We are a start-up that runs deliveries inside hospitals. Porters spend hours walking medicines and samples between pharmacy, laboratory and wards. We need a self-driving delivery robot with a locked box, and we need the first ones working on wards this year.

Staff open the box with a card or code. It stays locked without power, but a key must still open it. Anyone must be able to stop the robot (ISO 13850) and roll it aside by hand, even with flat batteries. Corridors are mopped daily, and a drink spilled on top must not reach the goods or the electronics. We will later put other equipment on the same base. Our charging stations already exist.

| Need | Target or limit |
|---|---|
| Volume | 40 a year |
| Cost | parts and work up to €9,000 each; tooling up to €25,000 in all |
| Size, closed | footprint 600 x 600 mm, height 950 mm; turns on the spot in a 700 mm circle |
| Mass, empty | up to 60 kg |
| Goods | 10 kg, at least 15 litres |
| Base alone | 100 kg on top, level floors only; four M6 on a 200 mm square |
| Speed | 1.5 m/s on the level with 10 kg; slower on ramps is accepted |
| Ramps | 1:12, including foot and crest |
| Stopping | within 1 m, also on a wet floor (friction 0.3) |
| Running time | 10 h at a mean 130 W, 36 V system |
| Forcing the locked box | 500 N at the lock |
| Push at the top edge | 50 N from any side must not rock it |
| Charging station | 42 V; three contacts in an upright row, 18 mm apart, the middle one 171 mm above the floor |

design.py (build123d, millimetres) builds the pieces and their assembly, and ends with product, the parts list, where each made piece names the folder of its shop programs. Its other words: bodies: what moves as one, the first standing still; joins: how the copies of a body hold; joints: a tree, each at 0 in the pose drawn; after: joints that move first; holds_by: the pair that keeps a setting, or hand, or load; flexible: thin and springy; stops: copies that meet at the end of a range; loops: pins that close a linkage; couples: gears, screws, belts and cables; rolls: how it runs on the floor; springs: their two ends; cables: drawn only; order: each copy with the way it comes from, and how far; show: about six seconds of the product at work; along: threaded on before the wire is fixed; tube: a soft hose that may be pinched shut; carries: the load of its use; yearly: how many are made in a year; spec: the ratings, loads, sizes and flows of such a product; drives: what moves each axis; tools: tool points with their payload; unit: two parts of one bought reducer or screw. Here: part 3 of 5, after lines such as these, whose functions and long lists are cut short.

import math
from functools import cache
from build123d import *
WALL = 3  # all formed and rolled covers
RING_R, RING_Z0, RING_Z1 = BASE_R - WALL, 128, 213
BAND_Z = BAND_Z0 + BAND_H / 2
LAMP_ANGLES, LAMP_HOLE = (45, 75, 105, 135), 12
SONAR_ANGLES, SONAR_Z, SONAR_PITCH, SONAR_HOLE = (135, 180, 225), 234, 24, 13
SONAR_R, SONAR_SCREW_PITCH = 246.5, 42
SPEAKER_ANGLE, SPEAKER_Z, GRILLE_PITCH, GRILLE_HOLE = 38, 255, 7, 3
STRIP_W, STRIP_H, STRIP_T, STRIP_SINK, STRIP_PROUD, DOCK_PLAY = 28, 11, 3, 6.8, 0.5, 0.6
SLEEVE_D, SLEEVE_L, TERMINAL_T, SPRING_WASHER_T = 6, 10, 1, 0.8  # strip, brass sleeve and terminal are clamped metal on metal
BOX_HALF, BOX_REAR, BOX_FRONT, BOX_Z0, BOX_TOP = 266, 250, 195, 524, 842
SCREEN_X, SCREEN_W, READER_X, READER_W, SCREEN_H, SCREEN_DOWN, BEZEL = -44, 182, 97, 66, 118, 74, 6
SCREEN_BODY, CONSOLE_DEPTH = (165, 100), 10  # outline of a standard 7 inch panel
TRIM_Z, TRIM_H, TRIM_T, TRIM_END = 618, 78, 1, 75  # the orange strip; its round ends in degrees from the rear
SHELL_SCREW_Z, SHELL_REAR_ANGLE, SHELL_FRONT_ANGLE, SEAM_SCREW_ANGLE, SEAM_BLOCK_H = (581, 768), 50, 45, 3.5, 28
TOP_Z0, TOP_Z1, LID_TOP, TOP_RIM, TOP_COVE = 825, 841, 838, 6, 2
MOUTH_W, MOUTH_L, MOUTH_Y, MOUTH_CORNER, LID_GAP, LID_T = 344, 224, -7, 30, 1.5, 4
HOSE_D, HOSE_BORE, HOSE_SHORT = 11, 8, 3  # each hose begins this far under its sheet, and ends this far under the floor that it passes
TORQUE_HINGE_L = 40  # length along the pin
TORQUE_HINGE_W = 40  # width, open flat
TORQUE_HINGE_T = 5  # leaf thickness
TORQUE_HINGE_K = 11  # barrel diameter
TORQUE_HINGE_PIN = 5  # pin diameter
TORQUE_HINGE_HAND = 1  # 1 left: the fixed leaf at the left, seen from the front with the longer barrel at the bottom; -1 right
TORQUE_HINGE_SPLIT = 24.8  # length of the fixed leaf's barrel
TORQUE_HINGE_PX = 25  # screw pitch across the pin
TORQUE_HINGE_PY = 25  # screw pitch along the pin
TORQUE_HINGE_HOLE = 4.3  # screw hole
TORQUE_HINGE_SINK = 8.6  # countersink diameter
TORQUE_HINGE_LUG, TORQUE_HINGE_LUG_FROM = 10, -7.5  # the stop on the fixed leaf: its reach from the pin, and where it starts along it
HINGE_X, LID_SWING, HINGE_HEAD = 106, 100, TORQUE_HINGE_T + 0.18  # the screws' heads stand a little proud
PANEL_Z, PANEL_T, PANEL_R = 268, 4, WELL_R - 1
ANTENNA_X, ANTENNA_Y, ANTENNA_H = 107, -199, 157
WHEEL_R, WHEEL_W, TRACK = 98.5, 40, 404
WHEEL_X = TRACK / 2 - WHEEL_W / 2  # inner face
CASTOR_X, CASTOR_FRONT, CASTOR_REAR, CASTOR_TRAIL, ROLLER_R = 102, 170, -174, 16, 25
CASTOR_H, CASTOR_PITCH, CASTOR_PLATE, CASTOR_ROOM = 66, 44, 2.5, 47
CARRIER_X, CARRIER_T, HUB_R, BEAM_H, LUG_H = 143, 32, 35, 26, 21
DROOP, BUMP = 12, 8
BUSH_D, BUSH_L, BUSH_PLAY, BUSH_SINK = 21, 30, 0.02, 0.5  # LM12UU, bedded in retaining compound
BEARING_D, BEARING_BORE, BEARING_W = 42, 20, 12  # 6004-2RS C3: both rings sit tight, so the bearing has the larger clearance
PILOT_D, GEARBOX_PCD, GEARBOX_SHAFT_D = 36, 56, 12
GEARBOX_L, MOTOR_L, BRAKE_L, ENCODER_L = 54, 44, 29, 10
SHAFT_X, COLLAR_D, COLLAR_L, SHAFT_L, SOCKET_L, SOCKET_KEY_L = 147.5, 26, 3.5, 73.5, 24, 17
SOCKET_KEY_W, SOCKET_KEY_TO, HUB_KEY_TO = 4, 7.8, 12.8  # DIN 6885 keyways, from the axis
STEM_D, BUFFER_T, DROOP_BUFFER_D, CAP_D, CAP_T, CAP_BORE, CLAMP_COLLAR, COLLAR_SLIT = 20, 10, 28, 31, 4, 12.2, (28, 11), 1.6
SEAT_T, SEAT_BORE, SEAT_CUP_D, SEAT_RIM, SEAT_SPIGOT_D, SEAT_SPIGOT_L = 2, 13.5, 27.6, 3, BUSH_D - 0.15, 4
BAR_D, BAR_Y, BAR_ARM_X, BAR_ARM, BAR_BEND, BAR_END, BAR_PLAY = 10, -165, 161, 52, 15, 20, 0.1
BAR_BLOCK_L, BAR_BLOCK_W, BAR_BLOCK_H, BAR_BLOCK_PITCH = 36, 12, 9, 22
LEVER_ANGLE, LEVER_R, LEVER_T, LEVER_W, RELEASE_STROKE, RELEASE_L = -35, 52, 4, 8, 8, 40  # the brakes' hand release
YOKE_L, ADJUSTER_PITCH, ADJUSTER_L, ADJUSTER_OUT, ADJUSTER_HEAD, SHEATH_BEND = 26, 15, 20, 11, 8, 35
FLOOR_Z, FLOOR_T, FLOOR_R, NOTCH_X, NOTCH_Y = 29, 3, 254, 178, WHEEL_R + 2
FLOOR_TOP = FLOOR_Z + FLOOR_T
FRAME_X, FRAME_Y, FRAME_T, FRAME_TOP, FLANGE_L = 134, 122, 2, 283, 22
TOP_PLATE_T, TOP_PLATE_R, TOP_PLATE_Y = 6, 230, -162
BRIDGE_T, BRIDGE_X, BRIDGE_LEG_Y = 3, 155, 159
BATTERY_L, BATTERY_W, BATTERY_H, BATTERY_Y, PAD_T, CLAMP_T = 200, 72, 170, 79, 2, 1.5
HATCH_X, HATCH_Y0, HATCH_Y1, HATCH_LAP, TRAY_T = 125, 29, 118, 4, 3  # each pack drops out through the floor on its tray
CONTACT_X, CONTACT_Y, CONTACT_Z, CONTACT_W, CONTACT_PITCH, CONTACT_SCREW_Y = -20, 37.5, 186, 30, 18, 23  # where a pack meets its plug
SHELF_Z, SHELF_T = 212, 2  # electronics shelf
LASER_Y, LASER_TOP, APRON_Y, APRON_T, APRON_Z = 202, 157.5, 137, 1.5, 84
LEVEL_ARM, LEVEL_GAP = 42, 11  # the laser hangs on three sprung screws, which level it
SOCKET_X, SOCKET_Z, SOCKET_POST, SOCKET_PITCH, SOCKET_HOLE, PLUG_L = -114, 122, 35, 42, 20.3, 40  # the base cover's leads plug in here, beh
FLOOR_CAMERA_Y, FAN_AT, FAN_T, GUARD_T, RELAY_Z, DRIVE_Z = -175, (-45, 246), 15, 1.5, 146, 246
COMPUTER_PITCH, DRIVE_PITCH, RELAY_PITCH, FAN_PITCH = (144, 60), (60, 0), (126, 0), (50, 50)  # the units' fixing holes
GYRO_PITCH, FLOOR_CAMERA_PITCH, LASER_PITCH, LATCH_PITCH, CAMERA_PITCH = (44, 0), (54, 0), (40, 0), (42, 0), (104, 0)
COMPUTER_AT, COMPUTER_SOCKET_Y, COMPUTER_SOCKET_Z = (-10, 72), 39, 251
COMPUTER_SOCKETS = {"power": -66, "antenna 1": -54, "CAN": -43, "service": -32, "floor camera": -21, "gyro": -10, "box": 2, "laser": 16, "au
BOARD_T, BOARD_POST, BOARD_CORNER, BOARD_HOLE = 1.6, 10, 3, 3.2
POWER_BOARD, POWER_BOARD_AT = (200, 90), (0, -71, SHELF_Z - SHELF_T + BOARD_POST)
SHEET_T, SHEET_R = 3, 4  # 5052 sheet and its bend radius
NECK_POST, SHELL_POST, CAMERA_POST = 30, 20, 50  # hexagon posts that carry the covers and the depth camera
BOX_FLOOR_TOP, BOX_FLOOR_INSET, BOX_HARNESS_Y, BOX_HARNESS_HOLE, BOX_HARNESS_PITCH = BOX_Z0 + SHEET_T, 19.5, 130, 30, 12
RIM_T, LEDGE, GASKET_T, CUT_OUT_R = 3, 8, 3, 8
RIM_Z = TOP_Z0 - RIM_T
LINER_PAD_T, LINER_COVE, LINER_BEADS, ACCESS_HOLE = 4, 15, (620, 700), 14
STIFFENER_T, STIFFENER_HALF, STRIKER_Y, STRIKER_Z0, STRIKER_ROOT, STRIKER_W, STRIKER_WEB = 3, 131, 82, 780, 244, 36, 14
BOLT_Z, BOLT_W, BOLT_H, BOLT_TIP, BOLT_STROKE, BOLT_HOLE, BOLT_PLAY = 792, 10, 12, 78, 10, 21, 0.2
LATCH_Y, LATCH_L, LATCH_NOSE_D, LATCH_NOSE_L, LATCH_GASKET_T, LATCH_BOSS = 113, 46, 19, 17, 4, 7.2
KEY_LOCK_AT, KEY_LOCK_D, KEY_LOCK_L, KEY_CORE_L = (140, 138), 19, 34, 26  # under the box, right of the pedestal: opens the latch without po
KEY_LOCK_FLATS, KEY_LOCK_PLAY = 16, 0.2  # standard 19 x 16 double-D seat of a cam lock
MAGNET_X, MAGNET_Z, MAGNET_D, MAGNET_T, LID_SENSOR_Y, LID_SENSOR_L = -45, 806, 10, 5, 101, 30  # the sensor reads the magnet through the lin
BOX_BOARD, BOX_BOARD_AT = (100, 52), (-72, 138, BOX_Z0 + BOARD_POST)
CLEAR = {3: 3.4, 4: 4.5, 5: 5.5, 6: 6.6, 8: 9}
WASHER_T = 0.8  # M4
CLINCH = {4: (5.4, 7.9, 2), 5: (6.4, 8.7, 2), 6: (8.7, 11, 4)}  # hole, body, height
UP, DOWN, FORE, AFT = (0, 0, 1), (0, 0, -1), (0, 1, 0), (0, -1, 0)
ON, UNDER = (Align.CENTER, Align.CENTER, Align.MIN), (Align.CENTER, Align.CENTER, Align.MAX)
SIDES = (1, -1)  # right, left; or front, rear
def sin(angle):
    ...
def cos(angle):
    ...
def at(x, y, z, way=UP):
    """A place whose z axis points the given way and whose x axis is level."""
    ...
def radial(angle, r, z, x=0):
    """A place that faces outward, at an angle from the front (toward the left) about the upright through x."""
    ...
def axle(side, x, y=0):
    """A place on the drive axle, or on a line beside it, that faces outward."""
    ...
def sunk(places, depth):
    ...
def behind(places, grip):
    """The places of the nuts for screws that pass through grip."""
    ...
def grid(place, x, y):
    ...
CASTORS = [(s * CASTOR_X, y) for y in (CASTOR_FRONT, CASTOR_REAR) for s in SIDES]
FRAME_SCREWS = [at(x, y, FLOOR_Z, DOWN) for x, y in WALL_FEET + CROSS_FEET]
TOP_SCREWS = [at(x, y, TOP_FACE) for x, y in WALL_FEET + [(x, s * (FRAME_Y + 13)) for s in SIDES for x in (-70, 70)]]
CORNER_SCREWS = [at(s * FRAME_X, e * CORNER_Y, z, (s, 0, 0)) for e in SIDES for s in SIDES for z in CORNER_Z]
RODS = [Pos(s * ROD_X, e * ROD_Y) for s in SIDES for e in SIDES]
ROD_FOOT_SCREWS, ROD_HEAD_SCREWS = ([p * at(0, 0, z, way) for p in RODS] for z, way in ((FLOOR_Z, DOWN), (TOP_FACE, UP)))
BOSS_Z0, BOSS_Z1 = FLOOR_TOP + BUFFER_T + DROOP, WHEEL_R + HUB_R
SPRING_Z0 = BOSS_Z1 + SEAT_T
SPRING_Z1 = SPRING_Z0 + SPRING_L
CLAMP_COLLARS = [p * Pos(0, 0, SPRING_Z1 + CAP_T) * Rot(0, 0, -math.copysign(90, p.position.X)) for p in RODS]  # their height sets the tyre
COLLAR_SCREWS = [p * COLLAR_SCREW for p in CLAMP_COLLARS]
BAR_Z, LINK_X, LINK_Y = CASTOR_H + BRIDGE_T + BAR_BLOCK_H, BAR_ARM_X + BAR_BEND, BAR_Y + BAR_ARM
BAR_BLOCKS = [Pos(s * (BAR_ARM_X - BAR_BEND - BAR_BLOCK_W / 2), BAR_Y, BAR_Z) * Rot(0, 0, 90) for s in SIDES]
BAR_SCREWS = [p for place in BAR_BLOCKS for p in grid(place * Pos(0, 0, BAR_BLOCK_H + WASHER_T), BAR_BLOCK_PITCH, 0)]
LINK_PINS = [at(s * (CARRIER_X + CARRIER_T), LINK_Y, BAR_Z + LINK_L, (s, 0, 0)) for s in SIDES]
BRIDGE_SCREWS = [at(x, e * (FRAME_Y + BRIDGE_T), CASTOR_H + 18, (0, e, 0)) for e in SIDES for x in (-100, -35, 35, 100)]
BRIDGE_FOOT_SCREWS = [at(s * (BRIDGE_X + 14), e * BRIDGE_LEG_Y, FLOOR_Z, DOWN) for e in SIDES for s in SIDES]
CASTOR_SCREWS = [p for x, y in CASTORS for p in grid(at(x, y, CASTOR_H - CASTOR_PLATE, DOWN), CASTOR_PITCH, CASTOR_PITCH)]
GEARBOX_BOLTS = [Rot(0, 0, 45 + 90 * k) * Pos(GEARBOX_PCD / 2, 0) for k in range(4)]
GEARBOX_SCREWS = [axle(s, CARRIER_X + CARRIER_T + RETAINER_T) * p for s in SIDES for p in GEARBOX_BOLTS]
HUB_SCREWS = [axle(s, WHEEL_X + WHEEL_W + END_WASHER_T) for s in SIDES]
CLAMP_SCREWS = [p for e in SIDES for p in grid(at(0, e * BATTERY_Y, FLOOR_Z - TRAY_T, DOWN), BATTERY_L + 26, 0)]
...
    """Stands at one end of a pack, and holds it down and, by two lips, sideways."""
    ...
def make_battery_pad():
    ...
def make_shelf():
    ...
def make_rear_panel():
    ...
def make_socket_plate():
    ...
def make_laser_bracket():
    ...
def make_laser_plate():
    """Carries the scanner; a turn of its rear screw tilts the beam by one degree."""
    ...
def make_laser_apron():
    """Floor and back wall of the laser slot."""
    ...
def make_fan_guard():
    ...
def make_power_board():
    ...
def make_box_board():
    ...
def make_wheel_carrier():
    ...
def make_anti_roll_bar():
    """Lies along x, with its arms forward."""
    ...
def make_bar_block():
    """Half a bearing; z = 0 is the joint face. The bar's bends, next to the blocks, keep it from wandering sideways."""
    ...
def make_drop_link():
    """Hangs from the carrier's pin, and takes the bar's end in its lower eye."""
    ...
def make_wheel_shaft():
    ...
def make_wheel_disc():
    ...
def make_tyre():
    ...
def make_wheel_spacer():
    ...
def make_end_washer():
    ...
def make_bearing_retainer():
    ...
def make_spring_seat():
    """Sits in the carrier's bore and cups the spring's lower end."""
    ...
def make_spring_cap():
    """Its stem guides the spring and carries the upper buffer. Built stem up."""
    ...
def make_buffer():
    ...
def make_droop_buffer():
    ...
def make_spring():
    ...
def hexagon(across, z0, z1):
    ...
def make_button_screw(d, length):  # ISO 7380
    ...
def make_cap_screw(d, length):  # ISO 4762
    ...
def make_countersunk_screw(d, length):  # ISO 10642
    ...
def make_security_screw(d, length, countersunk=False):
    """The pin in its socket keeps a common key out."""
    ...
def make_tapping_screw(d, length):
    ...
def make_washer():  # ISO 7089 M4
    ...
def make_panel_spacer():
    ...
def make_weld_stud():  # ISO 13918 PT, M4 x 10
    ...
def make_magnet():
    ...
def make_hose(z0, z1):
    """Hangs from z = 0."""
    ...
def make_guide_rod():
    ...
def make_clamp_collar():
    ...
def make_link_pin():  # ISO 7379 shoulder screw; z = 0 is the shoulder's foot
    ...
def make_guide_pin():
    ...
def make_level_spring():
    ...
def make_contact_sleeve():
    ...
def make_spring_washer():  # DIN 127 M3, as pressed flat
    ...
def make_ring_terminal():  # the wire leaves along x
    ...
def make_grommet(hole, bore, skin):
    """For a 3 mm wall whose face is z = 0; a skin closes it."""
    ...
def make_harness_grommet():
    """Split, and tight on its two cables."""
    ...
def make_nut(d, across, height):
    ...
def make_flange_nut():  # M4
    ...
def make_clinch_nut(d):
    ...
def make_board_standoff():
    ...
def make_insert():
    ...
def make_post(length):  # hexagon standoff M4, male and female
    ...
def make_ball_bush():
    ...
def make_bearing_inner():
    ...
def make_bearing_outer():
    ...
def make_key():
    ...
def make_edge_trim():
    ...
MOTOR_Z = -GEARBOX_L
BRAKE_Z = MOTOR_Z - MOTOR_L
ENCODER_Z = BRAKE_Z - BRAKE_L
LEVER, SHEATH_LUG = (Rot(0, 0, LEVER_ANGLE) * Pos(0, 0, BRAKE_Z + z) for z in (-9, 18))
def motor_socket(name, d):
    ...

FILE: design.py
@cache
def make_gearbox_case():
    with BuildPart() as case:
        turned((6.05, 3), (PILOT_D / 2 - 0.5, 3), (PILOT_D / 2, 2.5), (PILOT_D / 2, 0), (34, 0), (34, -18), (32, -18), (32, MOTOR_Z + 8), (34, MOTOR_Z + 8), (34, MOTOR_Z),
               (8.05, MOTOR_Z), (8.05, MOTOR_Z + 6), (23, MOTOR_Z + 6), (23, -6), (6.05, -6))
        drill(5, GEARBOX_BOLTS, 14)
    return case.part


@cache
def make_gearbox_output():
    with BuildPart() as carrier:
        rod(45.6, -24, -6.1)
        rod(GEARBOX_SHAFT_D - 0.03, -6.1, 25)
        block(7.5, SOCKET_KEY_W - 0.04, 6, 20, centre=(3.75, 0))
    return carrier.part


@cache
def make_gearbox_input():
    with BuildPart() as sun:
        rod(16, MOTOR_Z, -24.1)
        rod(30, MOTOR_Z + 6.1, -36)
    return sun.part


@cache
def make_motor_stator():
    with BuildPart() as stator:
        turned((4.05, MOTOR_Z), (38, MOTOR_Z, 2), (38, BRAKE_Z, 2), (4.05, BRAKE_Z), (4.05, BRAKE_Z + 6), (23, BRAKE_Z + 6), (23, MOTOR_Z - 6), (4.05, MOTOR_Z - 6))
        motor_socket("motor", 12)
        block(20, LEVER_W, 0, LEVER_T, 2, (LEVER_R - 6, 0), on=Plane(SHEATH_LUG))
        drill(2, [SHEATH_LUG * Pos(LEVER_R, 0, LEVER_T)], LEVER_T)
    return stator.part


@cache
def make_motor_rotor():
    with BuildPart() as rotor:
        rod(45, BRAKE_Z + 6.1, MOTOR_Z - 6.1)
        rod(8, ENCODER_Z - 7, MOTOR_Z)
    return rotor.part


@cache
def make_brake_body():
    with BuildPart() as brake:
        turned((21, BRAKE_Z), (28, BRAKE_Z), (28, ENCODER_Z, 1), (5, ENCODER_Z), (5, BRAKE_Z - 5.3), (21, BRAKE_Z - 5.3))
        motor_socket("brake", 7)
        drill(3.1, [LEVER * at(0, s * 28, 0, (0, s, 0)) for s in SIDES], 4)
    return brake.part


@cache
def make_brake_lever():
    """A stirrup on two studs; tilted toward the motor, it lifts the brake's armature."""
    with BuildPart() as lever:
        with BuildSketch(Plane(LEVER).offset(-LEVER_T / 2)):
            Circle(32)
            with Locations((LEVER_R - 10, 0)):
                RectangleRounded(28, LEVER_W, 2)
            Circle(29, mode=Mode.SUBTRACT)
            with Locations((-23, 0)):
                Rectangle(40, 70, mode=Mode.SUBTRACT)
        extrude(amount=LEVER_T)
        with Locations(*[LEVER * at(0, s * 30, 0, (0, s, 0)) for s in SIDES]):
            Cylinder(1.5, 5.5, align=UNDER)
    return lever.part


@cache
def make_brake_disc():
    with BuildPart() as disc:
        turned((4, BRAKE_Z - 0.15), (20, BRAKE_Z - 0.15), (20, BRAKE_Z - 5.15), (4, BRAKE_Z - 5.15))
    return disc.part


@cache
def make_encoder_case():
    with BuildPart() as case:
        turned((17, ENCODER_Z), (22, ENCODER_Z), (22, ENCODER_Z - ENCODER_L, 1), (0, ENCODER_Z - ENCODER_L), (0, ENCODER_Z - 8), (17, ENCODER_Z - 8))
        motor_socket("encoder", 8)
    return case.part


@cache
def make_encoder_disc():
    with BuildPart() as disc:
        turned((4, ENCODER_Z - 2), (7, ENCODER_Z - 2), (7, ENCODER_Z - 5), (16, ENCODER_Z - 5), (16, ENCODER_Z - 6), (4, ENCODER_Z - 6))
    return disc.part


# ---- The castor: built on the floor under its swivel axis, trailing toward -y
@cache
def make_castor_plate():
    under = CASTOR_H - CASTOR_PLATE
    with BuildPart() as plate:
        block(56, 56, under, CASTOR_H, 5)
        turned((0, under), (18, under), (18, 59.5), (4, 59.5), (4, 55), (6, 55), (6, 53), (0, 53))
        drill(CLEAR[5], grid(at(0, 0, CASTOR_H), CASTOR_PITCH, CASTOR_PITCH), CASTOR_PLATE)
    return plate.part


@cache
def make_castor_fork():
    with BuildPart() as fork:
        turned((0, 51.5), (18, 51.5, 2), (18, 59.45), (4.05, 59.45), (4.05, 55.05), (6.1, 55.05), (6.1, 52.9), (0, 52.9))
        with BuildSketch(Plane.YZ):
            add(outline((14, 52), (-17, 52), (-CASTOR_TRAIL - 12, ROLLER_R - 9, 7), (-CASTOR_TRAIL + 8, ROLLER_R - 9, 7)))
            with Locations((-CASTOR_TRAIL, ROLLER_R)):
                Circle(4.05, mode=Mode.SUBTRACT)
        extrude(amount=3.4, both=True)
    return fork.part


@cache
def make_castor_roller():
    """Twin rollers on one axle, built along z."""
    with BuildPart() as roller:
        half = [(0, 14), (17, 14), (18, 15), (ROLLER_R, 15, 3), (ROLLER_R, 3.5, 2), (4, 3.5)]
        turned(*half, *[(c[0], -c[1], *c[2:]) for c in half[::-1]])
    return roller.part


# ---- Electrical units, each built on its mounting face
@cache
def make_battery():
    with BuildPart() as pack:
        block(BATTERY_L, BATTERY_W, 0, BATTERY_H)
        fillet(pack.edges(), 4)
        top, centre = CONTACT_Z - FLOOR_Z - PAD_T, (CONTACT_X, CONTACT_Y - BATTERY_Y)
        block(CONTACT_W, 12, top - 20, top, centre=centre)  # its socket looks up
        block(CONTACT_W - 7, 6, top - 9, top, 1, centre, Mode.SUBTRACT)
        chamfer(pack.faces().filter_by(Axis.Z).sort_by_distance((*centre, top))[0].inner_wires()[0].edges(), 1.5)
    return pack.part

@cache
def make_battery_plug():
    """Hangs under the shelf; the pack slides onto its floating nose."""
    top = SHELF_Z - SHELF_T
    with BuildPart() as plug:
        block(CONTACT_W, 24, CONTACT_Z + 1, top, 2, (CONTACT_X, CONTACT_SCREW_Y + 7))
        block(CONTACT_W - 7, 6, CONTACT_Z - 7, CONTACT_Z + 1, 2, (CONTACT_X, CONTACT_Y))
        chamfer(plug.edges().group_by(Axis.Z)[0], 1.5)
        drill(4, sunk(PLUG_SCREWS[:2], SHELF_T), 9)
    return plug.part


@cache
def make_computer():
    top = COMPUTER_SOCKET_Z - SHELF_Z
    with BuildPart() as computer:
        block(156, 76, 0, 2, 3)
        block(130, 84, 0, top - 4, 3)
        for k in range(-6, 7):
            block(5, 62, top - 11, top, centre=(9 * k, 11), mode=Mode.SUBTRACT)  # cooling fins
        for x in COMPUTER_SOCKETS.values():
            block(9, 12, top - 4, top, centre=(x - COMPUTER_AT[0], COMPUTER_SOCKET_Y - COMPUTER_AT[1]))
        drill(CLEAR[4], grid(at(0, 0, 2), *COMPUTER_PITCH))
    return computer.part


@cache
def make_servo_drive():
    with BuildPart() as drive:
        block(76, 50, 0, 22, 2)
        for w, l, centre in ((16, 10, (0, 8)), (26, 8, (0, -10)), (10, 14, (24, 8)), (10, 14, (-24, 8)), (10, 10, (24, -10)), (10, 10, (-24, -10))):  # motor; brake and encoder; supply, CAN and stop inputs
            block(w, l, 22, 28, centre=centre)
        drill(4, grid(at(0, 0, 0, DOWN), *DRIVE_PITCH), 8)
    return drive.part


@cache
def make_safety_relay():
    """A 22.5 mm housing, flat on its mounting plate."""
    with BuildPart() as relay:
        block(RELAY_PITCH[0] + 12, 24, 0, 3, 3)
        block(114, 93, 0, 22.5, 2, (0, -3))
        block(100, 6, 3, 20, centre=(0, 46.5))  # terminals
        drill(CLEAR[4], grid(at(0, 0, 3), *RELAY_PITCH))
    return relay.part


@cache
def make_socket():
    with BuildPart() as socket:
        turned((0, -12), (10, -12), (10, 0), (12.5, 0), (12.5, 3), (9.5, 3), (9.5, 12), (0, 12))
    return socket.part


@cache
def make_plug():
    """z = 0 is the socket's flange; its ring locks with a quarter turn."""
    with BuildPart() as plug:
        turned((9.55, 3), (12.5, 3), (12.5, 17), (10.5, 18), (10.5, PLUG_L - 4), (9, PLUG_L), (0, PLUG_L), (0, 12), (9.55, 12))
    return plug.part


@cache
def make_fan():
    with BuildPart() as fan:
        block(60, 60, 0, FAN_T, 4)
        rod(57, 0, FAN_T, Mode.SUBTRACT)
        rod(24, 0, 14)
        for angle in range(0, 360, 60):
            with Locations(Rot(0, 0, angle) * Pos(20, 0, 7.5) * Rot(40, 0, 0)):
                Box(19, 13, 1)
        drill(CLEAR[4], grid(at(0, 0, FAN_T), *FAN_PITCH))
    return fan.part


@cache
def make_laser_scanner():
    """Hangs head down."""
    with BuildPart() as scanner:
        block(60, 60, -50, 0, 8)
        turned((0, -50), (27, -50), (23, -86, 4), (0, -86))
        with Locations(at(29, -8, -22, (1, 0, 0)), at(29, 8, -22, (1, 0, 0))):
            Cylinder(6, 13, align=ON)  # M12 sockets
        drill(4, grid(Location(), *LASER_PITCH), 8)
    return scanner.part


@cache
def make_floor_camera():
    with BuildPart() as camera:
        block(64, 20, 0, 3, 3)
        block(40, 40, 0, 30, 3)
        rod(32, -FLOOR_T, 0)  # shroud with its ring of lamps
        rod(14, -FLOOR_T, 4, Mode.SUBTRACT)
        block(12, 6, 14, 22, centre=(0, -22))
        drill(CLEAR[4], grid(at(0, 0, 3), *FLOOR_CAMERA_PITCH))
    return camera.part


@cache
def make_inertial_unit():
    with BuildPart() as unit:
        block(54, 16, 0, 3, 3)
        block(32, 24, 0, 12, 2)
        block(9, 4, 3, 9, centre=(0, 14))
        drill(CLEAR[4], grid(at(0, 0, 3), *GYRO_PITCH))
    return unit.part


@cache
def make_sonar():
    with BuildPart() as sonar:
        block(48, 20, -BOARD_T, 0, 1)
        block(24, 12, -BOARD_T - 2.4, -BOARD_T)
        with Locations(*grid(Location(), SONAR_PITCH, 0)):
            Cylinder(SONAR_HOLE / 2 - 0.3, 10.5, align=ON)
        drill(SONAR_HOLE - 3, grid(at(0, 0, 10.5), SONAR_PITCH, 0), 1)
        drill(2.4, grid(Location(), SONAR_SCREW_PITCH, 0))
    return sonar.part


@cache
def make_speaker():
    with BuildPart() as speaker:
        turned((0, -3), (16, 0), (20, 0), (20, -3), (11, -7), (11, -11), (0, -11))
    return speaker.part


@cache
def make_lamp_strip():
    r = RING_R - WALL
    with BuildPart() as strip:
        curved_wall(r, 0.6, -8, 8, 270, 52)
        with Locations(*[radial(180 + a, r - 0.3, 0) for a in LAMP_ANGLES]):
            Box(5, 5, 2.3, align=ON)
    return strip.part


@cache
def make_antenna():
    with BuildPart() as antenna:
        turned((0, -12), (3, -12), (3, 0), (5.5, 0), (5.5, 26), (4.8, 27), (4.8, 30), (6, 31), (5.5, 80), (4, 92), (3.4, ANTENNA_H, 2), (0, ANTENNA_H))
    return antenna.part


@cache
def make_stop_body():
    with BuildPart() as body:
        turned((0, -20), (11, -20), (11, 0), (14.75, 0), (14.75, 11, 1), (9.1, 11), (9.1, -5), (0, -5))
    return body.part


@cache
def make_stop_head():
    with BuildPart() as head:
        turned((0, 0), (9, 0), (9, 20), (20, 20), (20, 35, 5), (0, 39))
    return head.part


@cache
def make_stop_contacts():
    with BuildPart() as contacts:
        block(28, 36, -47, -15, 2)
        rod(22, -20, -15, Mode.SUBTRACT)
    return contacts.part


@cache
def make_isolator_body():
    with BuildPart() as body:
        turned((0, -20), (11, -20), (11, 0), (17, 0), (17, 4, 1), (5.05, 4), (5.05, -2.9), (7.1, -2.9), (7.1, -5), (0, -5))
        block(3, 4, 1 - PANEL_T, 0, centre=(0, 11))
    return body.part


@cache
def make_isolator_knob():
    """On, as it stands; a quarter turn opens both poles."""
    with BuildPart() as knob:
        turned((0, -5), (7, -5), (7, -3), (5, -3), (5, 4.2), (15, 4.2), (15, 8, 1), (0, 8))
        block(8, 28, 8, 19, 3)
    return knob.part


@cache
def make_isolator_contacts():
    with BuildPart() as contacts:
        block(36, 36, -58, -15, 2)
        rod(22, -20, -15, Mode.SUBTRACT)
    return contacts.part


@cache
def make_push_button():
    with BuildPart() as button:
        turned((0, -26), (8, -26), (8, 0), (9.5, 0), (9, 2), (6.5, 2), (6.5, 4, 1), (0, 4))
    return button.part


@cache
def make_release_body():
    with BuildPart() as body:
        turned((3, -RELEASE_L), (8, -RELEASE_L), (8, 0), (9.5, 0), (9.5, 3), (4.05, 3), (4.05, -24), (3, -24))
    return body.part


@cache
def make_release_yoke():
    """Screws onto the control; the two wires part in it."""
    with BuildPart() as yoke:
        block(28, 20, -RELEASE_L - YOKE_L, 8 - RELEASE_L, 3)
        rod(16, -RELEASE_L, 8 - RELEASE_L, Mode.SUBTRACT)
        block(22, 7, 10 - RELEASE_L - YOKE_L, -RELEASE_L, 2, mode=Mode.SUBTRACT)
        drill(6, YOKE_HOLES, 10)
    return yoke.part


@cache
def make_cable_adjuster():
    """Screwed out, it takes up one cable's slack; z = 0 is under its head."""
    with BuildPart() as adjuster:
        rod(6, -ADJUSTER_L, 0)
        hexagon(8, 0, ADJUSTER_HEAD)
        rod(5.2, 2, ADJUSTER_HEAD, Mode.SUBTRACT)
        Hole(1.25)
    return adjuster.part


@cache
def make_release_knob():
    with BuildPart() as knob:
        turned((0, -24), (4, -24), (4, 13), (12, 16, 1), (12, 22, 2), (0, 23))
    return knob.part


def face_unit(w, h, body, corner):
    """A unit whose glass lies on a cover, and whose body passes through it."""
    with BuildPart() as unit:
        block(w, h, 0, 2, 4)
        block(*body, -CONSOLE_DEPTH, 0, corner)
    return unit.part


@cache
def make_touch_screen():
    return face_unit(SCREEN_W, SCREEN_H, SCREEN_BODY, 1)


@cache
def make_card_reader():
    return face_unit(READER_W, SCREEN_H, (READER_W - 2 * BEZEL - 2, SCREEN_BODY[1]), CUT_OUT_R)


@cache
def make_depth_camera():
    with BuildPart() as camera:
        block(CAMERA_PITCH[0] + 12, 16, 0, 2, 3)
        block(90, 25, 0, 27, 10)
        drill(CLEAR[4], grid(at(0, 0, 2), *CAMERA_PITCH))
        drill(9, [at(x, 0, 27) for x in (-25, 0, 25)], 1)  # two lenses and the projector
    return camera.part


@cache
def make_status_display():
    with BuildPart() as display:
        block(56, 30, 0, 3, 2)
        block(50, 24, -14, 0, 2)
    return display.part


@cache
def make_service_port():
    with BuildPart() as port:
        block(22, 22, 0, 2, 3)
        rod(16, -20, 0)
        block(12.5, 5, -8, 2, mode=Mode.SUBTRACT)  # USB A
    return port.part


@cache
def make_charging_socket():
    with BuildPart() as socket:
        with BuildSketch():
            add(both_sides((10, -21), (16, -14), (16, 14), (10, 21)))
        extrude(amount=4, dir=UP)
        rod(24, -28, 0)
        rod(19, -10, 4, Mode.SUBTRACT)
        with PolarLocations(5, 3):
            Cylinder(1.2, 20)
    return socket.part


def torque_hinge_helper(side, low, high):
    """A leaf whose barrel reaches from low to high along the pin."""
    inner = TORQUE_HINGE_K / 2 + 0.3
    with BuildPart() as leaf:
        with Locations((side * (TORQUE_HINGE_W / 2 + inner) / 2, 0, TORQUE_HINGE_T / 2)):
            Box(TORQUE_HINGE_W / 2 - inner, TORQUE_HINGE_L, TORQUE_HINGE_T)
        fillet(leaf.edges().filter_by(Axis.Z).sort_by(lambda e: side * e.center().X)[-2:], 3)
        chamfer(leaf.faces().sort_by(Axis.Z)[-1].edges().sort_by(lambda e: side * e.center().X)[1:], 0.6)
        with Locations((side * (inner + 0.1) / 2, (low + high) / 2, TORQUE_HINGE_T / 2)):
            Box(inner + 0.1, high - low, TORQUE_HINGE_T)
        with Locations(Location((0, (low + high) / 2, TORQUE_HINGE_K / 2), (90, 0, 0))):
            Cylinder(TORQUE_HINGE_K / 2, high - low)
            Cylinder(TORQUE_HINGE_PIN / 2 + 0.02, high - low, mode=Mode.SUBTRACT)
        with Locations((side * TORQUE_HINGE_PX / 2, -TORQUE_HINGE_PY / 2, TORQUE_HINGE_T), (side * TORQUE_HINGE_PX / 2, TORQUE_HINGE_PY / 2, TORQUE_HINGE_T)):
            CounterSinkHole(TORQUE_HINGE_HOLE / 2, TORQUE_HINGE_SINK / 2, counter_sink_angle=90)
    return leaf.part


def make_torque_hinge_fixed_leaf():
    """The moving leaf's face meets its lug when the lid is open."""
    pin, end, face = TORQUE_HINGE_K / 2, TORQUE_HINGE_SPLIT - TORQUE_HINGE_L / 2, TORQUE_HINGE_T - TORQUE_HINGE_K / 2
    root, tip, back = ((TORQUE_HINGE_HAND * (r * cos(LID_SWING) - h * sin(LID_SWING)), pin + r * sin(LID_SWING) + h * cos(LID_SWING))
                       for r, h in ((4, face), (TORQUE_HINGE_LUG, face), (TORQUE_HINGE_LUG, face + 3)))
    with BuildPart() as leaf:
        add(torque_hinge_helper(-TORQUE_HINGE_HAND, -TORQUE_HINGE_L / 2, end))
        with BuildSketch(Plane.XZ.offset(-end)):
            add(outline(root, (*tip, 1), (*back, 2), *[(-TORQUE_HINGE_HAND * x, TORQUE_HINGE_T) for x in (TORQUE_HINGE_LUG + 2, 4)]))
        extrude(amount=end - TORQUE_HINGE_LUG_FROM, dir=AFT)
    return leaf.part


def make_torque_hinge_moving_leaf():
    return torque_hinge_helper(TORQUE_HINGE_HAND, TORQUE_HINGE_SPLIT - TORQUE_HINGE_L / 2 + 0.2, TORQUE_HINGE_L / 2)


def make_torque_hinge_pin():
    with BuildPart() as pin:
        with Locations(Location((0, 0, TORQUE_HINGE_K / 2), (90, 0, 0))):
            Cylinder(TORQUE_HINGE_PIN / 2, TORQUE_HINGE_L - 1)  # held in the fixed leaf; the moving one rubs on it
    return pin.part


@cache
def make_latch_body():
    with BuildPart() as body:
        block(52, 20, 0, 2, 3)
        block(28, 26, 0, 38, 2)
        rod(LATCH_NOSE_D, -LATCH_NOSE_L, 0)  # guides the bolt through rim and liner
        block(BOLT_W + 0.1, BOLT_H + 0.1, -LATCH_NOSE_L, 12 + BOLT_STROKE, mode=Mode.SUBTRACT)
        rod(12, 38, LATCH_L)  # the release cable's sheath seats here
        rod(6.1, 13 + BOLT_STROKE, LATCH_L - 3, Mode.SUBTRACT)
        rod(2, LATCH_L - 3, LATCH_L, Mode.SUBTRACT)
        with BuildSketch(), Locations(*grid(Location(), *LATCH_PITCH)):
            SlotOverall(CLEAR[4] + 3, CLEAR[4], rotation=90)  # the bolt's height is set here
        extrude(amount=2, mode=Mode.SUBTRACT)
    return body.part


@cache
def make_latch_release():
    """Pulled by the wire, it takes the bolt with it; the solenoid draws the bolt without it."""
    with BuildPart() as slide:
        rod(6, 13 + BOLT_STROKE, LATCH_L - 3 - BOLT_STROKE)
    return slide.part


@cache
def make_key_lock_body():
    r = KEY_LOCK_D / 2
    with BuildPart() as body:
        turned((1, -KEY_LOCK_L), (r, -KEY_LOCK_L), (r, 0), (r + 2.5, 0), (r + 1.5, 3), (6.05, 3), (6.05, -KEY_CORE_L), (1, -KEY_CORE_L))
        for s in SIDES:
            block(r, KEY_LOCK_D, -KEY_LOCK_L, 0, centre=(s * (KEY_LOCK_FLATS + r) / 2, 0), mode=Mode.SUBTRACT)
    return body.part


@cache
def make_key_lock_core():
    """The key frees it, and pulls it out by the bolt's stroke."""
    with BuildPart() as core:
        rod(12, -KEY_CORE_L, 3)
        block(1.5, 7, -15, 3, mode=Mode.SUBTRACT)
    return core.part


@cache
def make_lid_sensor():
    """z = 0 is its sensing face."""
    with BuildPart() as sensor:
        rod(8, 0, LID_SENSOR_L)
    return sensor.part


@cache
def make_latch_bolt():
    tip, half = BOLT_TIP - LATCH_Y, BOLT_H / 2
    with BuildPart() as bolt:
        with BuildSketch(Plane.YZ):
            add(outline((-half, tip), (1 - half, tip), (half, tip + BOLT_H - 1), (half, 12), (-half, 12)))  # the striker's edge lands on this 45 degree slope, 3 mm short of its crest
        extrude(amount=BOLT_W / 2, both=True)
    return bolt.part


# ---- Places of the remaining copies
def on_axle(x, turn=0):
    """Both sides, with the piece's x axis upward."""
    return [axle(s, x) * Rot(0, 0, 90 * s + turn) for s in SIDES]


HALF_TURNS = [Location(), Rot(0, 0, 180)]
TURNED_OVER = [Pos(0, 0, BAND_Z) * Rot(0, a, 0) for a in (0, 180)]
BEARINGS = [axle(s, CARRIER_X + CARRIER_T - k * BEARING_W) for s in SIDES for k in (2, 1)]
BUSHES = [p * Pos(0, 0, z) for p in RODS for z in (BOSS_Z0 + BUSH_SINK, BOSS_Z1 - SEAT_SPIGOT_L - BUSH_SINK - BUSH_L)]
ADJUSTERS = [RELEASE * p for p in sunk(YOKE_HOLES, -ADJUSTER_OUT)]
BATTERIES = [p * Pos(0, BATTERY_Y, FLOOR_Z + PAD_T) for p in HALF_TURNS]
FOOT_NUTS, HEAD_NUTS = behind(FRAME_SCREWS, FLOOR_T + FRAME_T), behind(TOP_SCREWS, TOP_PLATE_T + FRAME_T)
CORNER_NUTS, BRIDGE_NUTS = behind(CORNER_SCREWS, 2 * FRAME_T), behind(BRIDGE_SCREWS, BRIDGE_T + FRAME_T)
BRIDGE_FOOT_NUTS, CASTOR_NUTS = behind(BRIDGE_FOOT_SCREWS, FLOOR_T + BRIDGE_T), behind(CASTOR_SCREWS, CASTOR_PLATE + BRIDGE_T)
NECK_NUTS, SHELL_NUTS, CHEEK_NUTS = behind(PEDESTAL_POSTS, SHEET_T), behind(SHELL_POSTS, SHEET_T), behind(CHEEK_SCREWS, 2 * SHEET_T)
CLINCHED = {  # sheet: thread: where its nuts are pressed in
    "Floor plate-1": {5: behind(TRAY_SCREWS, TRAY_T + FLOOR_T), 4: behind(FLOOR_SENSOR_SCREWS, 3 + FLOOR_T)},
    **{f"Side wall-{k + 1}": {6: FOOT_NUTS[2 * k:2 * k + 2] + HEAD_NUTS[2 * k:2 * k + 2]} for k in (0, 1)},
    "Front member-1": {6: FOOT_NUTS[4:6] + HEAD_NUTS[4:6], 5: CORNER_NUTS[:6] + BRIDGE_NUTS[:4], 4: behind(FAN_HOLES + APRON_POSTS, FRAME_T) + behind(LASER_BRACKET_SCREWS, 2 * FRAME_T)},
    "Rear member-1": {6: FOOT_NUTS[6:] + HEAD_NUTS[6:], 5: CORNER_NUTS[6:] + BRIDGE_NUTS[4:], 4: behind(RELAY_SCREWS, 3 + FRAME_T) + behind(SOCKET_POSTS, FRAME_T)},
    "Front bridge-1": {6: BRIDGE_FOOT_NUTS[:2], 5: CASTOR_NUTS[:8]},
    "Rear bridge-1": {6: BRIDGE_FOOT_NUTS[2:], 5: CASTOR_NUTS[8:], 4: behind(BAR_SCREWS, WASHER_T + 2 * BAR_BLOCK_H + BRIDGE_T)},
    **{f"Battery clamp-{k}": {5: behind([p], TRAY_T + CLAMP_T)} for k, p in enumerate(CLAMP_SCREWS, 1)},
    "Shelf-1": {4: behind(SHELF_SCREWS + COMPUTER_SCREWS, 2 + SHELF_T)},
    **{f"Column half-{k + 1}": {6: behind(COLUMN_HEAD_SCREWS[2 * k:2 * k + 2], 2 * SHEET_T), 4: NECK_NUTS[1 - k:4:2]} for k in (0, 1)},
    **{f"Foot bracket-{k + 1}": {4: [NECK_NUTS[4 + k]]} for k in (0, 1)},
    "Box floor-1": {4: behind(LINER_SCREWS, WALL + LINER_PAD_T + SHEET_T)},
    **{f"Box cheek-{k + 1}": {5: CHEEK_NUTS[2 * k:2 * k + 2] + CHEEK_NUTS[2 * k + 4:2 * k + 6], 4: SHELL_NUTS[2 * k:2 * k + 2] + [SHELL_NUTS[4 + k]]} for k in (0, 1)},
    "Box rim-1": {4: behind(HINGE_SCREWS, LID_TOP + HINGE_HEAD - RIM_Z) + behind(LATCH_SCREWS, 2 + RIM_T) + behind(CAMERA_POSTS, RIM_T)},
    "Lid-1": {4: behind(LEAF_SCREWS, HINGE_HEAD + LID_T)},
    "Laser plate-1": {4: behind(LEVEL_SCREWS, LEVEL_GAP + 2 * FRAME_T)},
}
NUTS = {d: [(sheet, p) for sheet, nuts in CLINCHED.items() for p in nuts.get(d, ())] for d in CLINCH}
WASHERS, STUD_NUTS = sunk(BAR_SCREWS + PANEL_SCREWS, WASHER_T), sunk(STUDS, -STIFFENER_T)
INSERTS = sunk(SKIRT_SCREWS, FLOOR_T) + sunk(SEAM_SCREWS, WALL + 0.02)
SLEEVES = behind(DOCK_SCREWS, STRIP_T)
TERMINALS = sunk(SLEEVES, -SLEEVE_L)
TERMINAL_WASHERS = sunk(TERMINALS, -TERMINAL_T)
TERMINAL_NUTS = sunk(TERMINAL_WASHERS, -SPRING_WASHER_T)
UNIT_SCREWS = COMPUTER_SCREWS + DRIVE_SCREWS + RELAY_SCREWS + SOCKET_SCREWS + CAMERA_SCREWS
BOARD_SCREWS = sunk(BOARD_SEATS, -BOARD_T)

if __name__ == "__main__":
    assembly = Compound(children=[
        Location() * make_floor_plate(),  # Floor plate-1
        *[p * make_side_wall() for p in HALF_TURNS],  # Side wall
        Location() * make_front_member(),  # Front member-1
        Location() * make_rear_member(),  # Rear member-1
        Location() * make_front_bridge(),  # Front bridge-1
        Location() * make_rear_bridge(),  # Rear bridge-1
        Location() * make_top_plate(),  # Top plate-1
        Location() * make_window_kerb(),  # Window kerb-1
        Location() * make_shelf(),  # Shelf-1
        *[p * make_edge_trim() for p in WINDOWS],  # Edge trim
        *[Pos(x, y) * make_castor_plate() for x, y in CASTORS],  # Castor plate
        *[Pos(x, y) * Rot(0, 0, 180) * make_castor_fork() for x, y in CASTORS],  # Castor fork
        *[at(x, y + CASTOR_TRAIL, ROLLER_R, (1, 0, 0)) * make_castor_roller() for x, y in CASTORS],  # Castor roller
        *[p * Rot(a, 0, 0) * make_bar_block() for a in (180, 0) for p in BAR_BLOCKS],  # Bar block
        Pos(0, BAR_Y, BAR_Z) * make_anti_roll_bar(),  # Anti roll bar-1
        *[p * make_drop_link() for p in sunk(LINK_PINS, CARRIER_X + CARRIER_T - LINK_X)],  # Drop link
        *[p * make_link_pin() for p in LINK_PINS],  # Link pin
        *[p * Pos(0, 0, FLOOR_TOP) * make_guide_rod() for p in RODS],  # Guide rod
        *[p * axle(1, CARRIER_X) * make_wheel_carrier() for p in HALF_TURNS],  # Wheel carrier
        *[p * make_ball_bush() for p in BUSHES],  # Ball bush
        *[p * make_bearing_outer() for p in BEARINGS],  # Bearing outer ring
        *[p * make_bearing_inner() for p in BEARINGS],  # Bearing inner ring
        *[axle(s, CARRIER_X + CARRIER_T) * make_bearing_retainer() for s in SIDES],  # Bearing retainer
        *[p * make_gearbox_case() for p in on_axle(CARRIER_X)],  # Gearbox case
        *[p * make_gearbox_output() for p in on_axle(CARRIER_X)],  # Gearbox output
        *[p * make_gearbox_input() for p in on_axle(CARRIER_X)],  # Gearbox input
        *[p * make_motor_stator() for p in on_axle(CARRIER_X)],  # Motor stator
        *[p * make_motor_rotor() for p in on_axle(CARRIER_X)],  # Motor rotor
        *[p * make_brake_body() for p in on_axle(CARRIER_X)],  # Brake body
        *[p * make_brake_lever() for p in on_axle(CARRIER_X)],  # Brake lever
        *[p * make_brake_disc() for p in on_axle(CARRIER_X)],  # Brake disc
        *[p * make_encoder_case() for p in on_axle(CARRIER_X)],  # Encoder case
        *[p * make_encoder_disc() for p in on_axle(CARRIER_X)],  # Encoder disc
        *[p * make_wheel_shaft() for p in on_axle(SHAFT_X)],  # Wheel shaft
        *[p * make_key() for p in on_axle(SHAFT_X)],  # Wheel key
        *[p * make_wheel_spacer() for p in on_axle(CARRIER_X + CARRIER_T)],  # Wheel spacer
        *[p * make_wheel_disc() for p in on_axle(WHEEL_X)],  # Wheel disc
        *[p * make_tyre() for p in on_axle(WHEEL_X)],  # Tyre
        *[p * make_end_washer() for p in on_axle(WHEEL_X + WHEEL_W)],  # End washer
        *[p * Pos(0, 0, FLOOR_TOP) * make_droop_buffer() for p in RODS],  # Droop buffer
        *[p * Pos(0, 0, BOSS_Z1) * make_spring_seat() for p in RODS],  # Spring seat
        *[p * Pos(0, 0, SPRING_Z0) * make_spring() for p in RODS],  # Spring
        *[p * Pos(0, 0, SPRING_Z0 + BUMP) * make_buffer() for p in RODS],  # Buffer
        *[p * at(0, 0, SPRING_Z1 + CAP_T, DOWN) * make_spring_cap() for p in RODS],  # Spring cap
        *[p * make_clamp_collar() for p in CLAMP_COLLARS],  # Clamp collar
        *[p * make_cap_screw(4, 12) for p in COLLAR_SCREWS],  # Collar screw
        *[p * make_battery_tray() for p in HALF_TURNS],  # Battery tray
        *[p * make_guide_pin() for p in GUIDES],  # Guide pin
        *[p * make_battery() for p in BATTERIES],  # Battery
        *[p * make_battery_plug() for p in HALF_TURNS],  # Battery plug
        *[p * Pos(0, 0, z) * make_battery_pad() for p in BATTERIES for z in (-PAD_T, BATTERY_H)],  # Battery pad
        *[Pos(0, e * BATTERY_Y) * p * make_battery_clamp() for e in SIDES for p in HALF_TURNS],  # Battery clamp
        Pos(POWER_BOARD_AT) * make_power_board(),  # Power board-1
        Pos(*COMPUTER_AT, SHELF_Z) * make_computer(),  # Computer-1
        *[p * make_servo_drive() for p in DRIVES],  # Servo drive
        RELAY * make_safety_relay(),  # Safety relay-1
        SOCKET_PLATE * make_socket_plate(),  # Socket plate-1
        SOCKET * make_socket(),  # Harness socket-1

        behind([SOCKET], FRAME_T)[0] * make_nut(20, 24, 4),  # Harness socket nut-1
        SOCKET * make_plug(),  # Harness plug-1
        FAN * make_fan(),  # Fan-1
        FAN * Pos(0, 0, FAN_T) * make_fan_guard(),  # Fan guard-1
        Pos(0, 0, FLOOR_TOP) * make_inertial_unit(),  # Inertial unit-1
        Pos(0, FLOOR_CAMERA_Y, FLOOR_TOP) * make_floor_camera(),  # Floor camera-1
        Location() * make_laser_apron(),  # Laser apron-1
        Location() * make_laser_bracket(),  # Laser bracket-1
        Location() * make_laser_plate(),  # Laser plate-1
        *[p * make_level_spring() for p in sunk(LEVEL_SCREWS, FRAME_T + LEVEL_GAP)],  # Level spring
        Pos(0, LASER_Y, LASER_TOP) * make_laser_scanner(),  # Laser scanner-1
        Location() * make_panel_well(),  # Panel well-1
        Location() * make_panel_gasket(),  # Panel gasket-1
        Location() * make_rear_panel(),  # Rear panel-1
        *[p * make_stop_body() for p in (STOP, BOX_STOP)],  # Emergency stop body
        *[p * make_stop_head() for p in (STOP, BOX_STOP)],  # Emergency stop head
        *[p * make_nut(22, 26, 6) for p in behind([STOP], PANEL_T) + behind([BOX_STOP], WALL)],  # Emergency stop nut
        *[p * make_stop_contacts() for p in (STOP, BOX_STOP)],  # Emergency stop contacts
        ISOLATOR * make_isolator_body(),  # Isolator body-1
        ISOLATOR * make_isolator_knob(),  # Isolator knob-1
        behind([ISOLATOR], PANEL_T)[0] * make_nut(22, 26, 6),  # Isolator nut-1
        ISOLATOR * make_isolator_contacts(),  # Isolator contacts-1
        DISPLAY * make_status_display(),  # Status display-1
        BUTTONS[0] * make_push_button(),  # Push button-1
        behind(BUTTONS, PANEL_T)[0] * make_nut(16, 19, 3),  # Button nut-1
        BUTTONS[1] * make_push_button(),  # Reset button-1
        behind(BUTTONS, PANEL_T)[1] * make_nut(16, 19, 3),  # Reset button nut-1
        RELEASE * make_release_body(),  # Release body-1
        RELEASE * make_release_knob(),  # Release knob-1
        behind([RELEASE], PANEL_T)[0] * make_nut(16, 19, 3),  # Release nut-1
        RELEASE * make_release_yoke(),  # Release yoke-1
        *[p * make_cable_adjuster() for p in ADJUSTERS],  # Cable adjuster
        *[RELEASE * p * make_nut(6, 10, 3) for p in YOKE_HOLES],  # Adjuster nut
        *[p * make_panel_spacer() for p in behind(PANEL_SCREWS, WASHER_T + PANEL_T)],  # Panel spacer
        *[p * make_drain_spigot() for p in (*DRAINS, PANEL_DRAIN)],  # Drain spigot
        *[p * Pos(0, 0, -RIM_T - HOSE_SHORT) * make_hose(BOX_Z0, RIM_Z) for p in DRAINS],  # Box hose
        PANEL_DRAIN * Pos(0, 0, -PANEL_T - HOSE_SHORT) * make_hose(FLOOR_Z, PANEL_Z - PANEL_T),  # Panel hose-1
        *[p * make_antenna() for p in ANTENNAS],  # Antenna
        *[p * make_nut(6, 8, 2) for p in behind(ANTENNAS, PANEL_T)],  # Antenna nut
        Location() * make_front_skirt(),  # Front skirt-1
        Location() * make_slot_rib(),  # Slot rib-1
        Location() * make_rear_skirt(),  # Rear skirt-1
        *[p * make_skirt_block() for p in SKIRT_BLOCKS],  # Skirt block
        CHARGE * make_charging_socket(),  # Charging socket-1
        behind([CHARGE], WALL + 0.5)[0] * make_nut(24, 28, 4),  # Charging socket nut-1
        Location() * make_base_cover(),  # Base cover-1
        Location() * make_foot_seal(),  # Foot seal-1
        Location() * make_band_ring(),  # Band ring-1
        *[p * make_light_band() for p in TURNED_OVER],  # Light band
        *[p * make_lamp_strip() for p in TURNED_OVER],  # Lamp strip
        *[Rot(0, 0, a) * make_sonar_holder() for a in SONAR_ANGLES],  # Sonar holder
        *[p * make_sonar() for p in SONARS],  # Sonar
        Rot(0, 0, SPEAKER_ANGLE) * make_speaker_holder(),  # Speaker holder-1
        SPEAKER * make_speaker(),  # Speaker-1
        Location() * make_dock_block(),  # Dock block-1
        *[p * make_dock_contact() for p in DOCK_SCREWS],  # Dock contact
        *[p * make_contact_sleeve() for p in SLEEVES],  # Contact sleeve
        *[p * make_ring_terminal() for p in TERMINALS],  # Ring terminal
        *[p * make_spring_washer() for p in TERMINAL_WASHERS],  # Contact washer
        *[p * make_column_half() for p in HALF_TURNS],  # Column half
        *[p * make_foot_bracket() for p in FOOT_BRACKETS],  # Foot bracket
        Location() * make_pedestal_front(),  # Pedestal front-1
        Location() * make_pedestal_rear(),  # Pedestal rear-1
        *[p * make_pedestal_seal() for p in HALF_TURNS],  # Pedestal seal
        Location() * make_box_floor(),  # Box floor-1
        KEY_LOCK * make_key_lock_body(),  # Key lock body-1
        KEY_LOCK * make_key_lock_core(),  # Key lock core-1
        behind([KEY_LOCK], SHEET_T)[0] * make_nut(KEY_LOCK_D, 22, 3),  # Key lock nut-1
        *[p * make_box_cheek() for p in CHEEKS],  # Box cheek
        Location() * make_liner_pad(),  # Liner pad-1
        Location() * make_liner(),  # Liner-1
        *[p * make_grommet(ACCESS_HOLE, 11.5, True) for p in ACCESS_HOLES],  # Liner plug
        Pos(0, BOX_HARNESS_Y, BOX_FLOOR_TOP) * make_harness_grommet(),  # Grommet-1
        Location() * make_liner_gasket(),  # Liner gasket-1
        behind([LATCH], RIM_T)[0] * make_latch_gasket(),  # Latch gasket-1
        Location() * make_box_rim(),  # Box rim-1
        Location() * make_box_top(),  # Box top-1
        Location() * make_top_seal(),  # Top seal-1
        Location() * make_lid_gasket(),  # Lid gasket-1
        Location() * make_lid(),  # Lid-1
        Location() * make_lid_stiffener(),  # Lid stiffener-1
        *[p * make_weld_stud() for p in STUDS],  # Weld stud
        MAGNET * Pos(0, 0, STIFFENER_T - MAGNET_T) * make_magnet(),  # Magnet-1
        Pos(0, 0, LID_TOP) * make_lid_pull(),  # Lid pull-1
        *[p * make_torque_hinge_fixed_leaf() for p in HINGES],  # Hinge base
        *[p * make_torque_hinge_moving_leaf() for p in HINGES],  # Hinge leaf
        *[p * make_torque_hinge_pin() for p in HINGES],  # Hinge pin
        LATCH * make_latch_body(),  # Latch body-1
        LATCH * make_latch_bolt(),  # Latch bolt-1
        LATCH * make_latch_release(),  # Latch release-1
        LID_SENSOR * make_lid_sensor(),  # Lid sensor-1
        *[p * make_nut(8, 13, 4) for p in LID_SENSOR_NUTS],  # Lid sensor nut
        Pos(BOX_BOARD_AT) * make_box_board(),  # Box board-1
        Location() * make_box_rear(),  # Box rear-1
        Location() * make_box_front(),  # Box front-1
        *[p * make_box_seal() for p in HALF_TURNS],  # Box seal
        Pos(0, 0, TRIM_Z) * make_box_band(),  # Box band-1
        *[Pos(0, 0, SHELL_SCREW_Z[0]) * Rot(0, a, 0) * make_seam_block() for a in (0, 180)],  # Seam block
        SCREEN * make_touch_screen(),  # Touch screen-1
        READER * make_card_reader(),  # Card reader-1
        CAMERA_SEAT * make_depth_camera(),  # Depth camera-1
        CAMERA * make_camera_window(),  # Camera window-1
        PORT * make_service_port(),  # Service port-1
        behind([PORT], WALL)[0] * make_nut(16, 19, 3),  # Service port nut-1
        *[p * make_clinch_nut(6) for _, p in NUTS[6]],  # Clinch nut M6
        *[p * make_clinch_nut(5) for _, p in NUTS[5]],  # Clinch nut M5
        *[p * make_clinch_nut(4) for _, p in NUTS[4]],  # Clinch nut M4
        *[p * make_insert() for p in INSERTS],  # Insert
        *[p * make_board_standoff() for p in sunk(BOARD_SEATS, BOARD_POST)],  # Board standoff
        *[p * make_post(APRON_Y - FRAME_Y) for p in APRON_POSTS],  # Apron post
        *[p * make_post(SOCKET_POST) for p in SOCKET_POSTS],  # Socket post
        *[p * make_post(CAMERA_POST) for p in CAMERA_POSTS],  # Camera post
        *[p * make_post(NECK_POST) for p in PEDESTAL_POSTS],  # Pedestal post
        *[p * make_post(SHELL_POST) for p in SHELL_POSTS],  # Shell post
        *[p * make_button_screw(6, 10) for p in FRAME_SCREWS],  # Frame screw
        *[p * make_button_screw(6, 12) for p in TOP_SCREWS],  # Top screw
        *[p * make_button_screw(5, 8) for p in CORNER_SCREWS],  # Corner screw
        *[p * make_button_screw(5, 8) for p in BRIDGE_SCREWS],  # Bridge screw
        *[p * make_button_screw(6, 10) for p in BRIDGE_FOOT_SCREWS],  # Bridge foot screw
        *[p * make_button_screw(5, 8) for p in CASTOR_SCREWS],  # Castor screw
        *[p * make_washer() for p in WASHERS],  # Washer
        *[p * make_button_screw(4, 25) for p in BAR_SCREWS],  # Bar screw
        *[p * make_button_screw(6, 16) for p in ROD_FOOT_SCREWS + ROD_HEAD_SCREWS],  # Rod screw
        *[p * make_cap_screw(5, 45) for p in GEARBOX_SCREWS],  # Gearbox screw
        *[p * make_button_screw(8, 20) for p in HUB_SCREWS],  # Hub screw
        *[p * make_button_screw(5, 8) for p in CLAMP_SCREWS],  # Clamp screw
        *[p * make_button_screw(5, 8) for p in TRAY_SCREWS],  # Tray screw
        *[p * make_button_screw(3, 8) for p in GUIDE_SCREWS],  # Guide screw
        *[p * make_button_screw(4, 8) for p in PLUG_SCREWS],  # Plug screw
        *[p * make_button_screw(4, 8) for p in FLOOR_SENSOR_SCREWS],  # Sensor screw
        *[p * make_button_screw(4, 8) for p in SHELF_SCREWS],  # Shelf screw
        *[p * make_button_screw(4, 8) for p in UNIT_SCREWS],  # Unit screw
        *[p * make_button_screw(4, 20) for p in FAN_SCREWS],  # Fan screw
        *[p * make_button_screw(4, 25) for p in PANEL_SCREWS],  # Panel screw
        *[p * make_button_screw(4, 6) for p in APRON_SCREWS + LASER_BRACKET_SCREWS + LASER_SCREWS],  # Laser screw
        *[p * make_button_screw(4, 20) for p in LEVEL_SCREWS],  # Level screw
        *[p * make_button_screw(3, 8) for p in BOARD_SCREWS],  # Board screw
        *[p * make_button_screw(4, 10) for p in SKIRT_SCREWS + COVER_SCREWS],  # Cover screw
        *[p * make_tapping_screw(2.2, 6.5) for p in SONAR_SCREWS],  # Sonar screw
        *[p * make_countersunk_screw(3, 20) for p in DOCK_SCREWS],  # Contact screw
        *[p * make_nut(3, 5.5, 2.4) for p in TERMINAL_NUTS],  # Contact nut
        *[p * make_button_screw(6, 10) for p in COLUMN_SCREWS + COLUMN_HEAD_SCREWS],  # Column screw
        *[p * make_button_screw(5, 10) for p in FOOT_BRACKET_SCREWS],  # Bracket screw
        *[p * make_button_screw(4, 10) for p in PEDESTAL_SCREWS],  # Pedestal screw
        *[p * make_security_screw(5, 10) for p in CHEEK_SCREWS],  # Cheek screw
        *[p * make_button_screw(4, 12) for p in LINER_SCREWS],  # Liner screw
        *[p * make_security_screw(4, 25, True) for p in HINGE_SCREWS],  # Hinge screw
        *[p * make_security_screw(4, 12, True) for p in LEAF_SCREWS],  # Leaf screw
        *[p * make_flange_nut() for p in STUD_NUTS],  # Stud nut
        *[p * make_tapping_screw(2.9, 9.5) for p in PULL_SCREWS],  # Pull screw
        *[p * make_security_screw(4, 8) for p in LATCH_SCREWS],  # Latch screw
        *[p * make_security_screw(4, 10) for p in SHELL_SCREWS + SEAM_SCREWS],  # Shell screw
    ])


# ---- The product
PITCH = {3: 0.5, 4: 0.7, 5: 0.8, 6: 1, 8: 1.25}
WHITE, ORANGE, BLACK, FRAME_PAINT = "white plastic", "#ee7408 plastic", "black plastic", "dark grey paint"
STEEL, SHEET, ALLOY = "mild steel S235", "aluminium 5052-H32", "aluminium 6061-T6"
GEARMOTOR = "servo gearmotor: brushless 36 V 200 W 3000 rpm, planetary gearbox 20:1, spring brake 24 V 1 N m with release lever, encoder 1024 lines"
CASTOR = "twin-wheel swivel castor 50 mm, polyurethane tread, plate 56 x 56, 70 kg"
STOP_BUTTON = "latching mushroom emergency stop for a 22 mm hole, compact, sealed to IP65, two opening contacts 24 V 2 A"
HINGE = "torque hinge 40 x 40, left, 1.2 N m, with a stop at 100 degrees, for M4"
LOCK = "solenoid latch 12 V 8 W, spring-locked, 10 mm stroke, 500 N, with bolt switch and cable release"
KEY_RELEASE = "emergency release lock M19 with two flats, its core pulls a Bowden cable"
HALL_SWITCH = "Hall proximity switch M8 x 30, 5 V, on at 6 mT and off at 4.5 mT"
MAIN_SWITCH = "rotary battery isolator for a 22 mm hole, two poles 60 V DC 25 A"
PUSH_BUTTON, AERIAL = "panel push button 16 mm, latching, 48 V 3 A", "Wi-Fi rod antenna 2.4 and 5 GHz on a bulkhead socket"
RESET_BUTTON = "panel push button 16 mm, momentary, 48 V 3 A"
PULL_CONTROL = "twist-lock pull control for two Bowden cables, 16 mm hole, with yoke and two opening contacts"
CONNECTOR = "keyed bayonet connector for a 20 mm hole, 14 poles, two of them 60 V 13 A"
INLET, USB_PORT = "charging socket 3 poles, 60 V 16 A", "USB panel socket M16"
HAND = {1: "right", 2: "left"}


def made(material, finish, *names):
    return {n: {"folder": n.lower().replace(" ", "_"), "material": material, "finish": finish} for n in names}


def unit(name, material, finish, grams, *threads):
    return {"bought": name, "material": material, "finish": finish, "grams": grams, **({"threads": list(threads)} if threads else {})}


def thread(male, d, z0, z1, pitch=None, place=Location()):
    return {"male": male, "d": d, "pitch": pitch or PITCH[d], "from": list((place * Pos(0, 0, z0)).position), "to": list((place * Pos(0, 0, z1)).position)}


def post(length):
    return unit(f"hexagon standoff M4 x {length}, male and female", "brass C360", "nickel", round(length / 3), thread(True, 4, 0, -8), thread(False, 4, length, length - 9))


def security_screw(d, length, head="button", finish="stainless steel"):
    start = -0.62 * d if head == "countersunk" else 0
    return unit(f"security screw M{d} x {length}, {head} head with pin hexagon, A2", "stainless steel 304", finish, round(d * d * (length + d) / 170, 1), thread(True, d, start, -length))


def sponge(profile, grams):
    return unit(f"self-adhesive EPDM sponge {profile}", "foam", "light grey rubber", grams)


def each(name, *numbers):
    return [f"{name}-{k}" for k in numbers]


def put(copies, way=UP, travel=60):
    return {"put": [copies] if isinstance(copies, str) else copies, "from": list(way), "travel": travel}


def group(name, *steps):
    return {"group": name, "steps": [s for step in steps for s in (step if isinstance(step, list) else [step])]}


def fit(name, places, numbers=None, travel=25):
    """Steps that put these copies in along their own axes."""
    ways = {}
    for k in numbers or range(1, len(places) + 1):
        ways.setdefault(tuple(round(v, 4) for v in Plane(places[k - 1]).z_dir), []).append(f"{name}-{k}")
    return [put(copies, way, travel) for way, copies in ways.items()]


def facing(place, sign=1):
    return Plane(place).z_dir * sign


NUT_PLACES = {**{f"Clinch nut M{d}": [p for _, p in nuts] for d, nuts in NUTS.items()}, "Board standoff": BOARD_SEATS}
PRESSED_IN = {sheet: {f"Clinch nut M{d}": [k for k, (owner, _) in enumerate(NUTS[d], 1) if owner == sheet] for d in nuts} for sheet, nuts in CLINCHED.items()}
PRESSED_IN["Shelf-1"]["Board standoff"], PRESSED_IN["Box floor-1"]["Board standoff"] = range(1, 9), range(9, 13)


def with_nuts(sheet, *more):
    """The sheet as a group, with its nuts pressed in."""
    return group(sheet[:-2].lower() + " " + sheet[-1], put(sheet), *[fit(name, NUT_PLACES[name], ks, 12) for name, ks in PRESSED_IN[sheet].items()], *more)
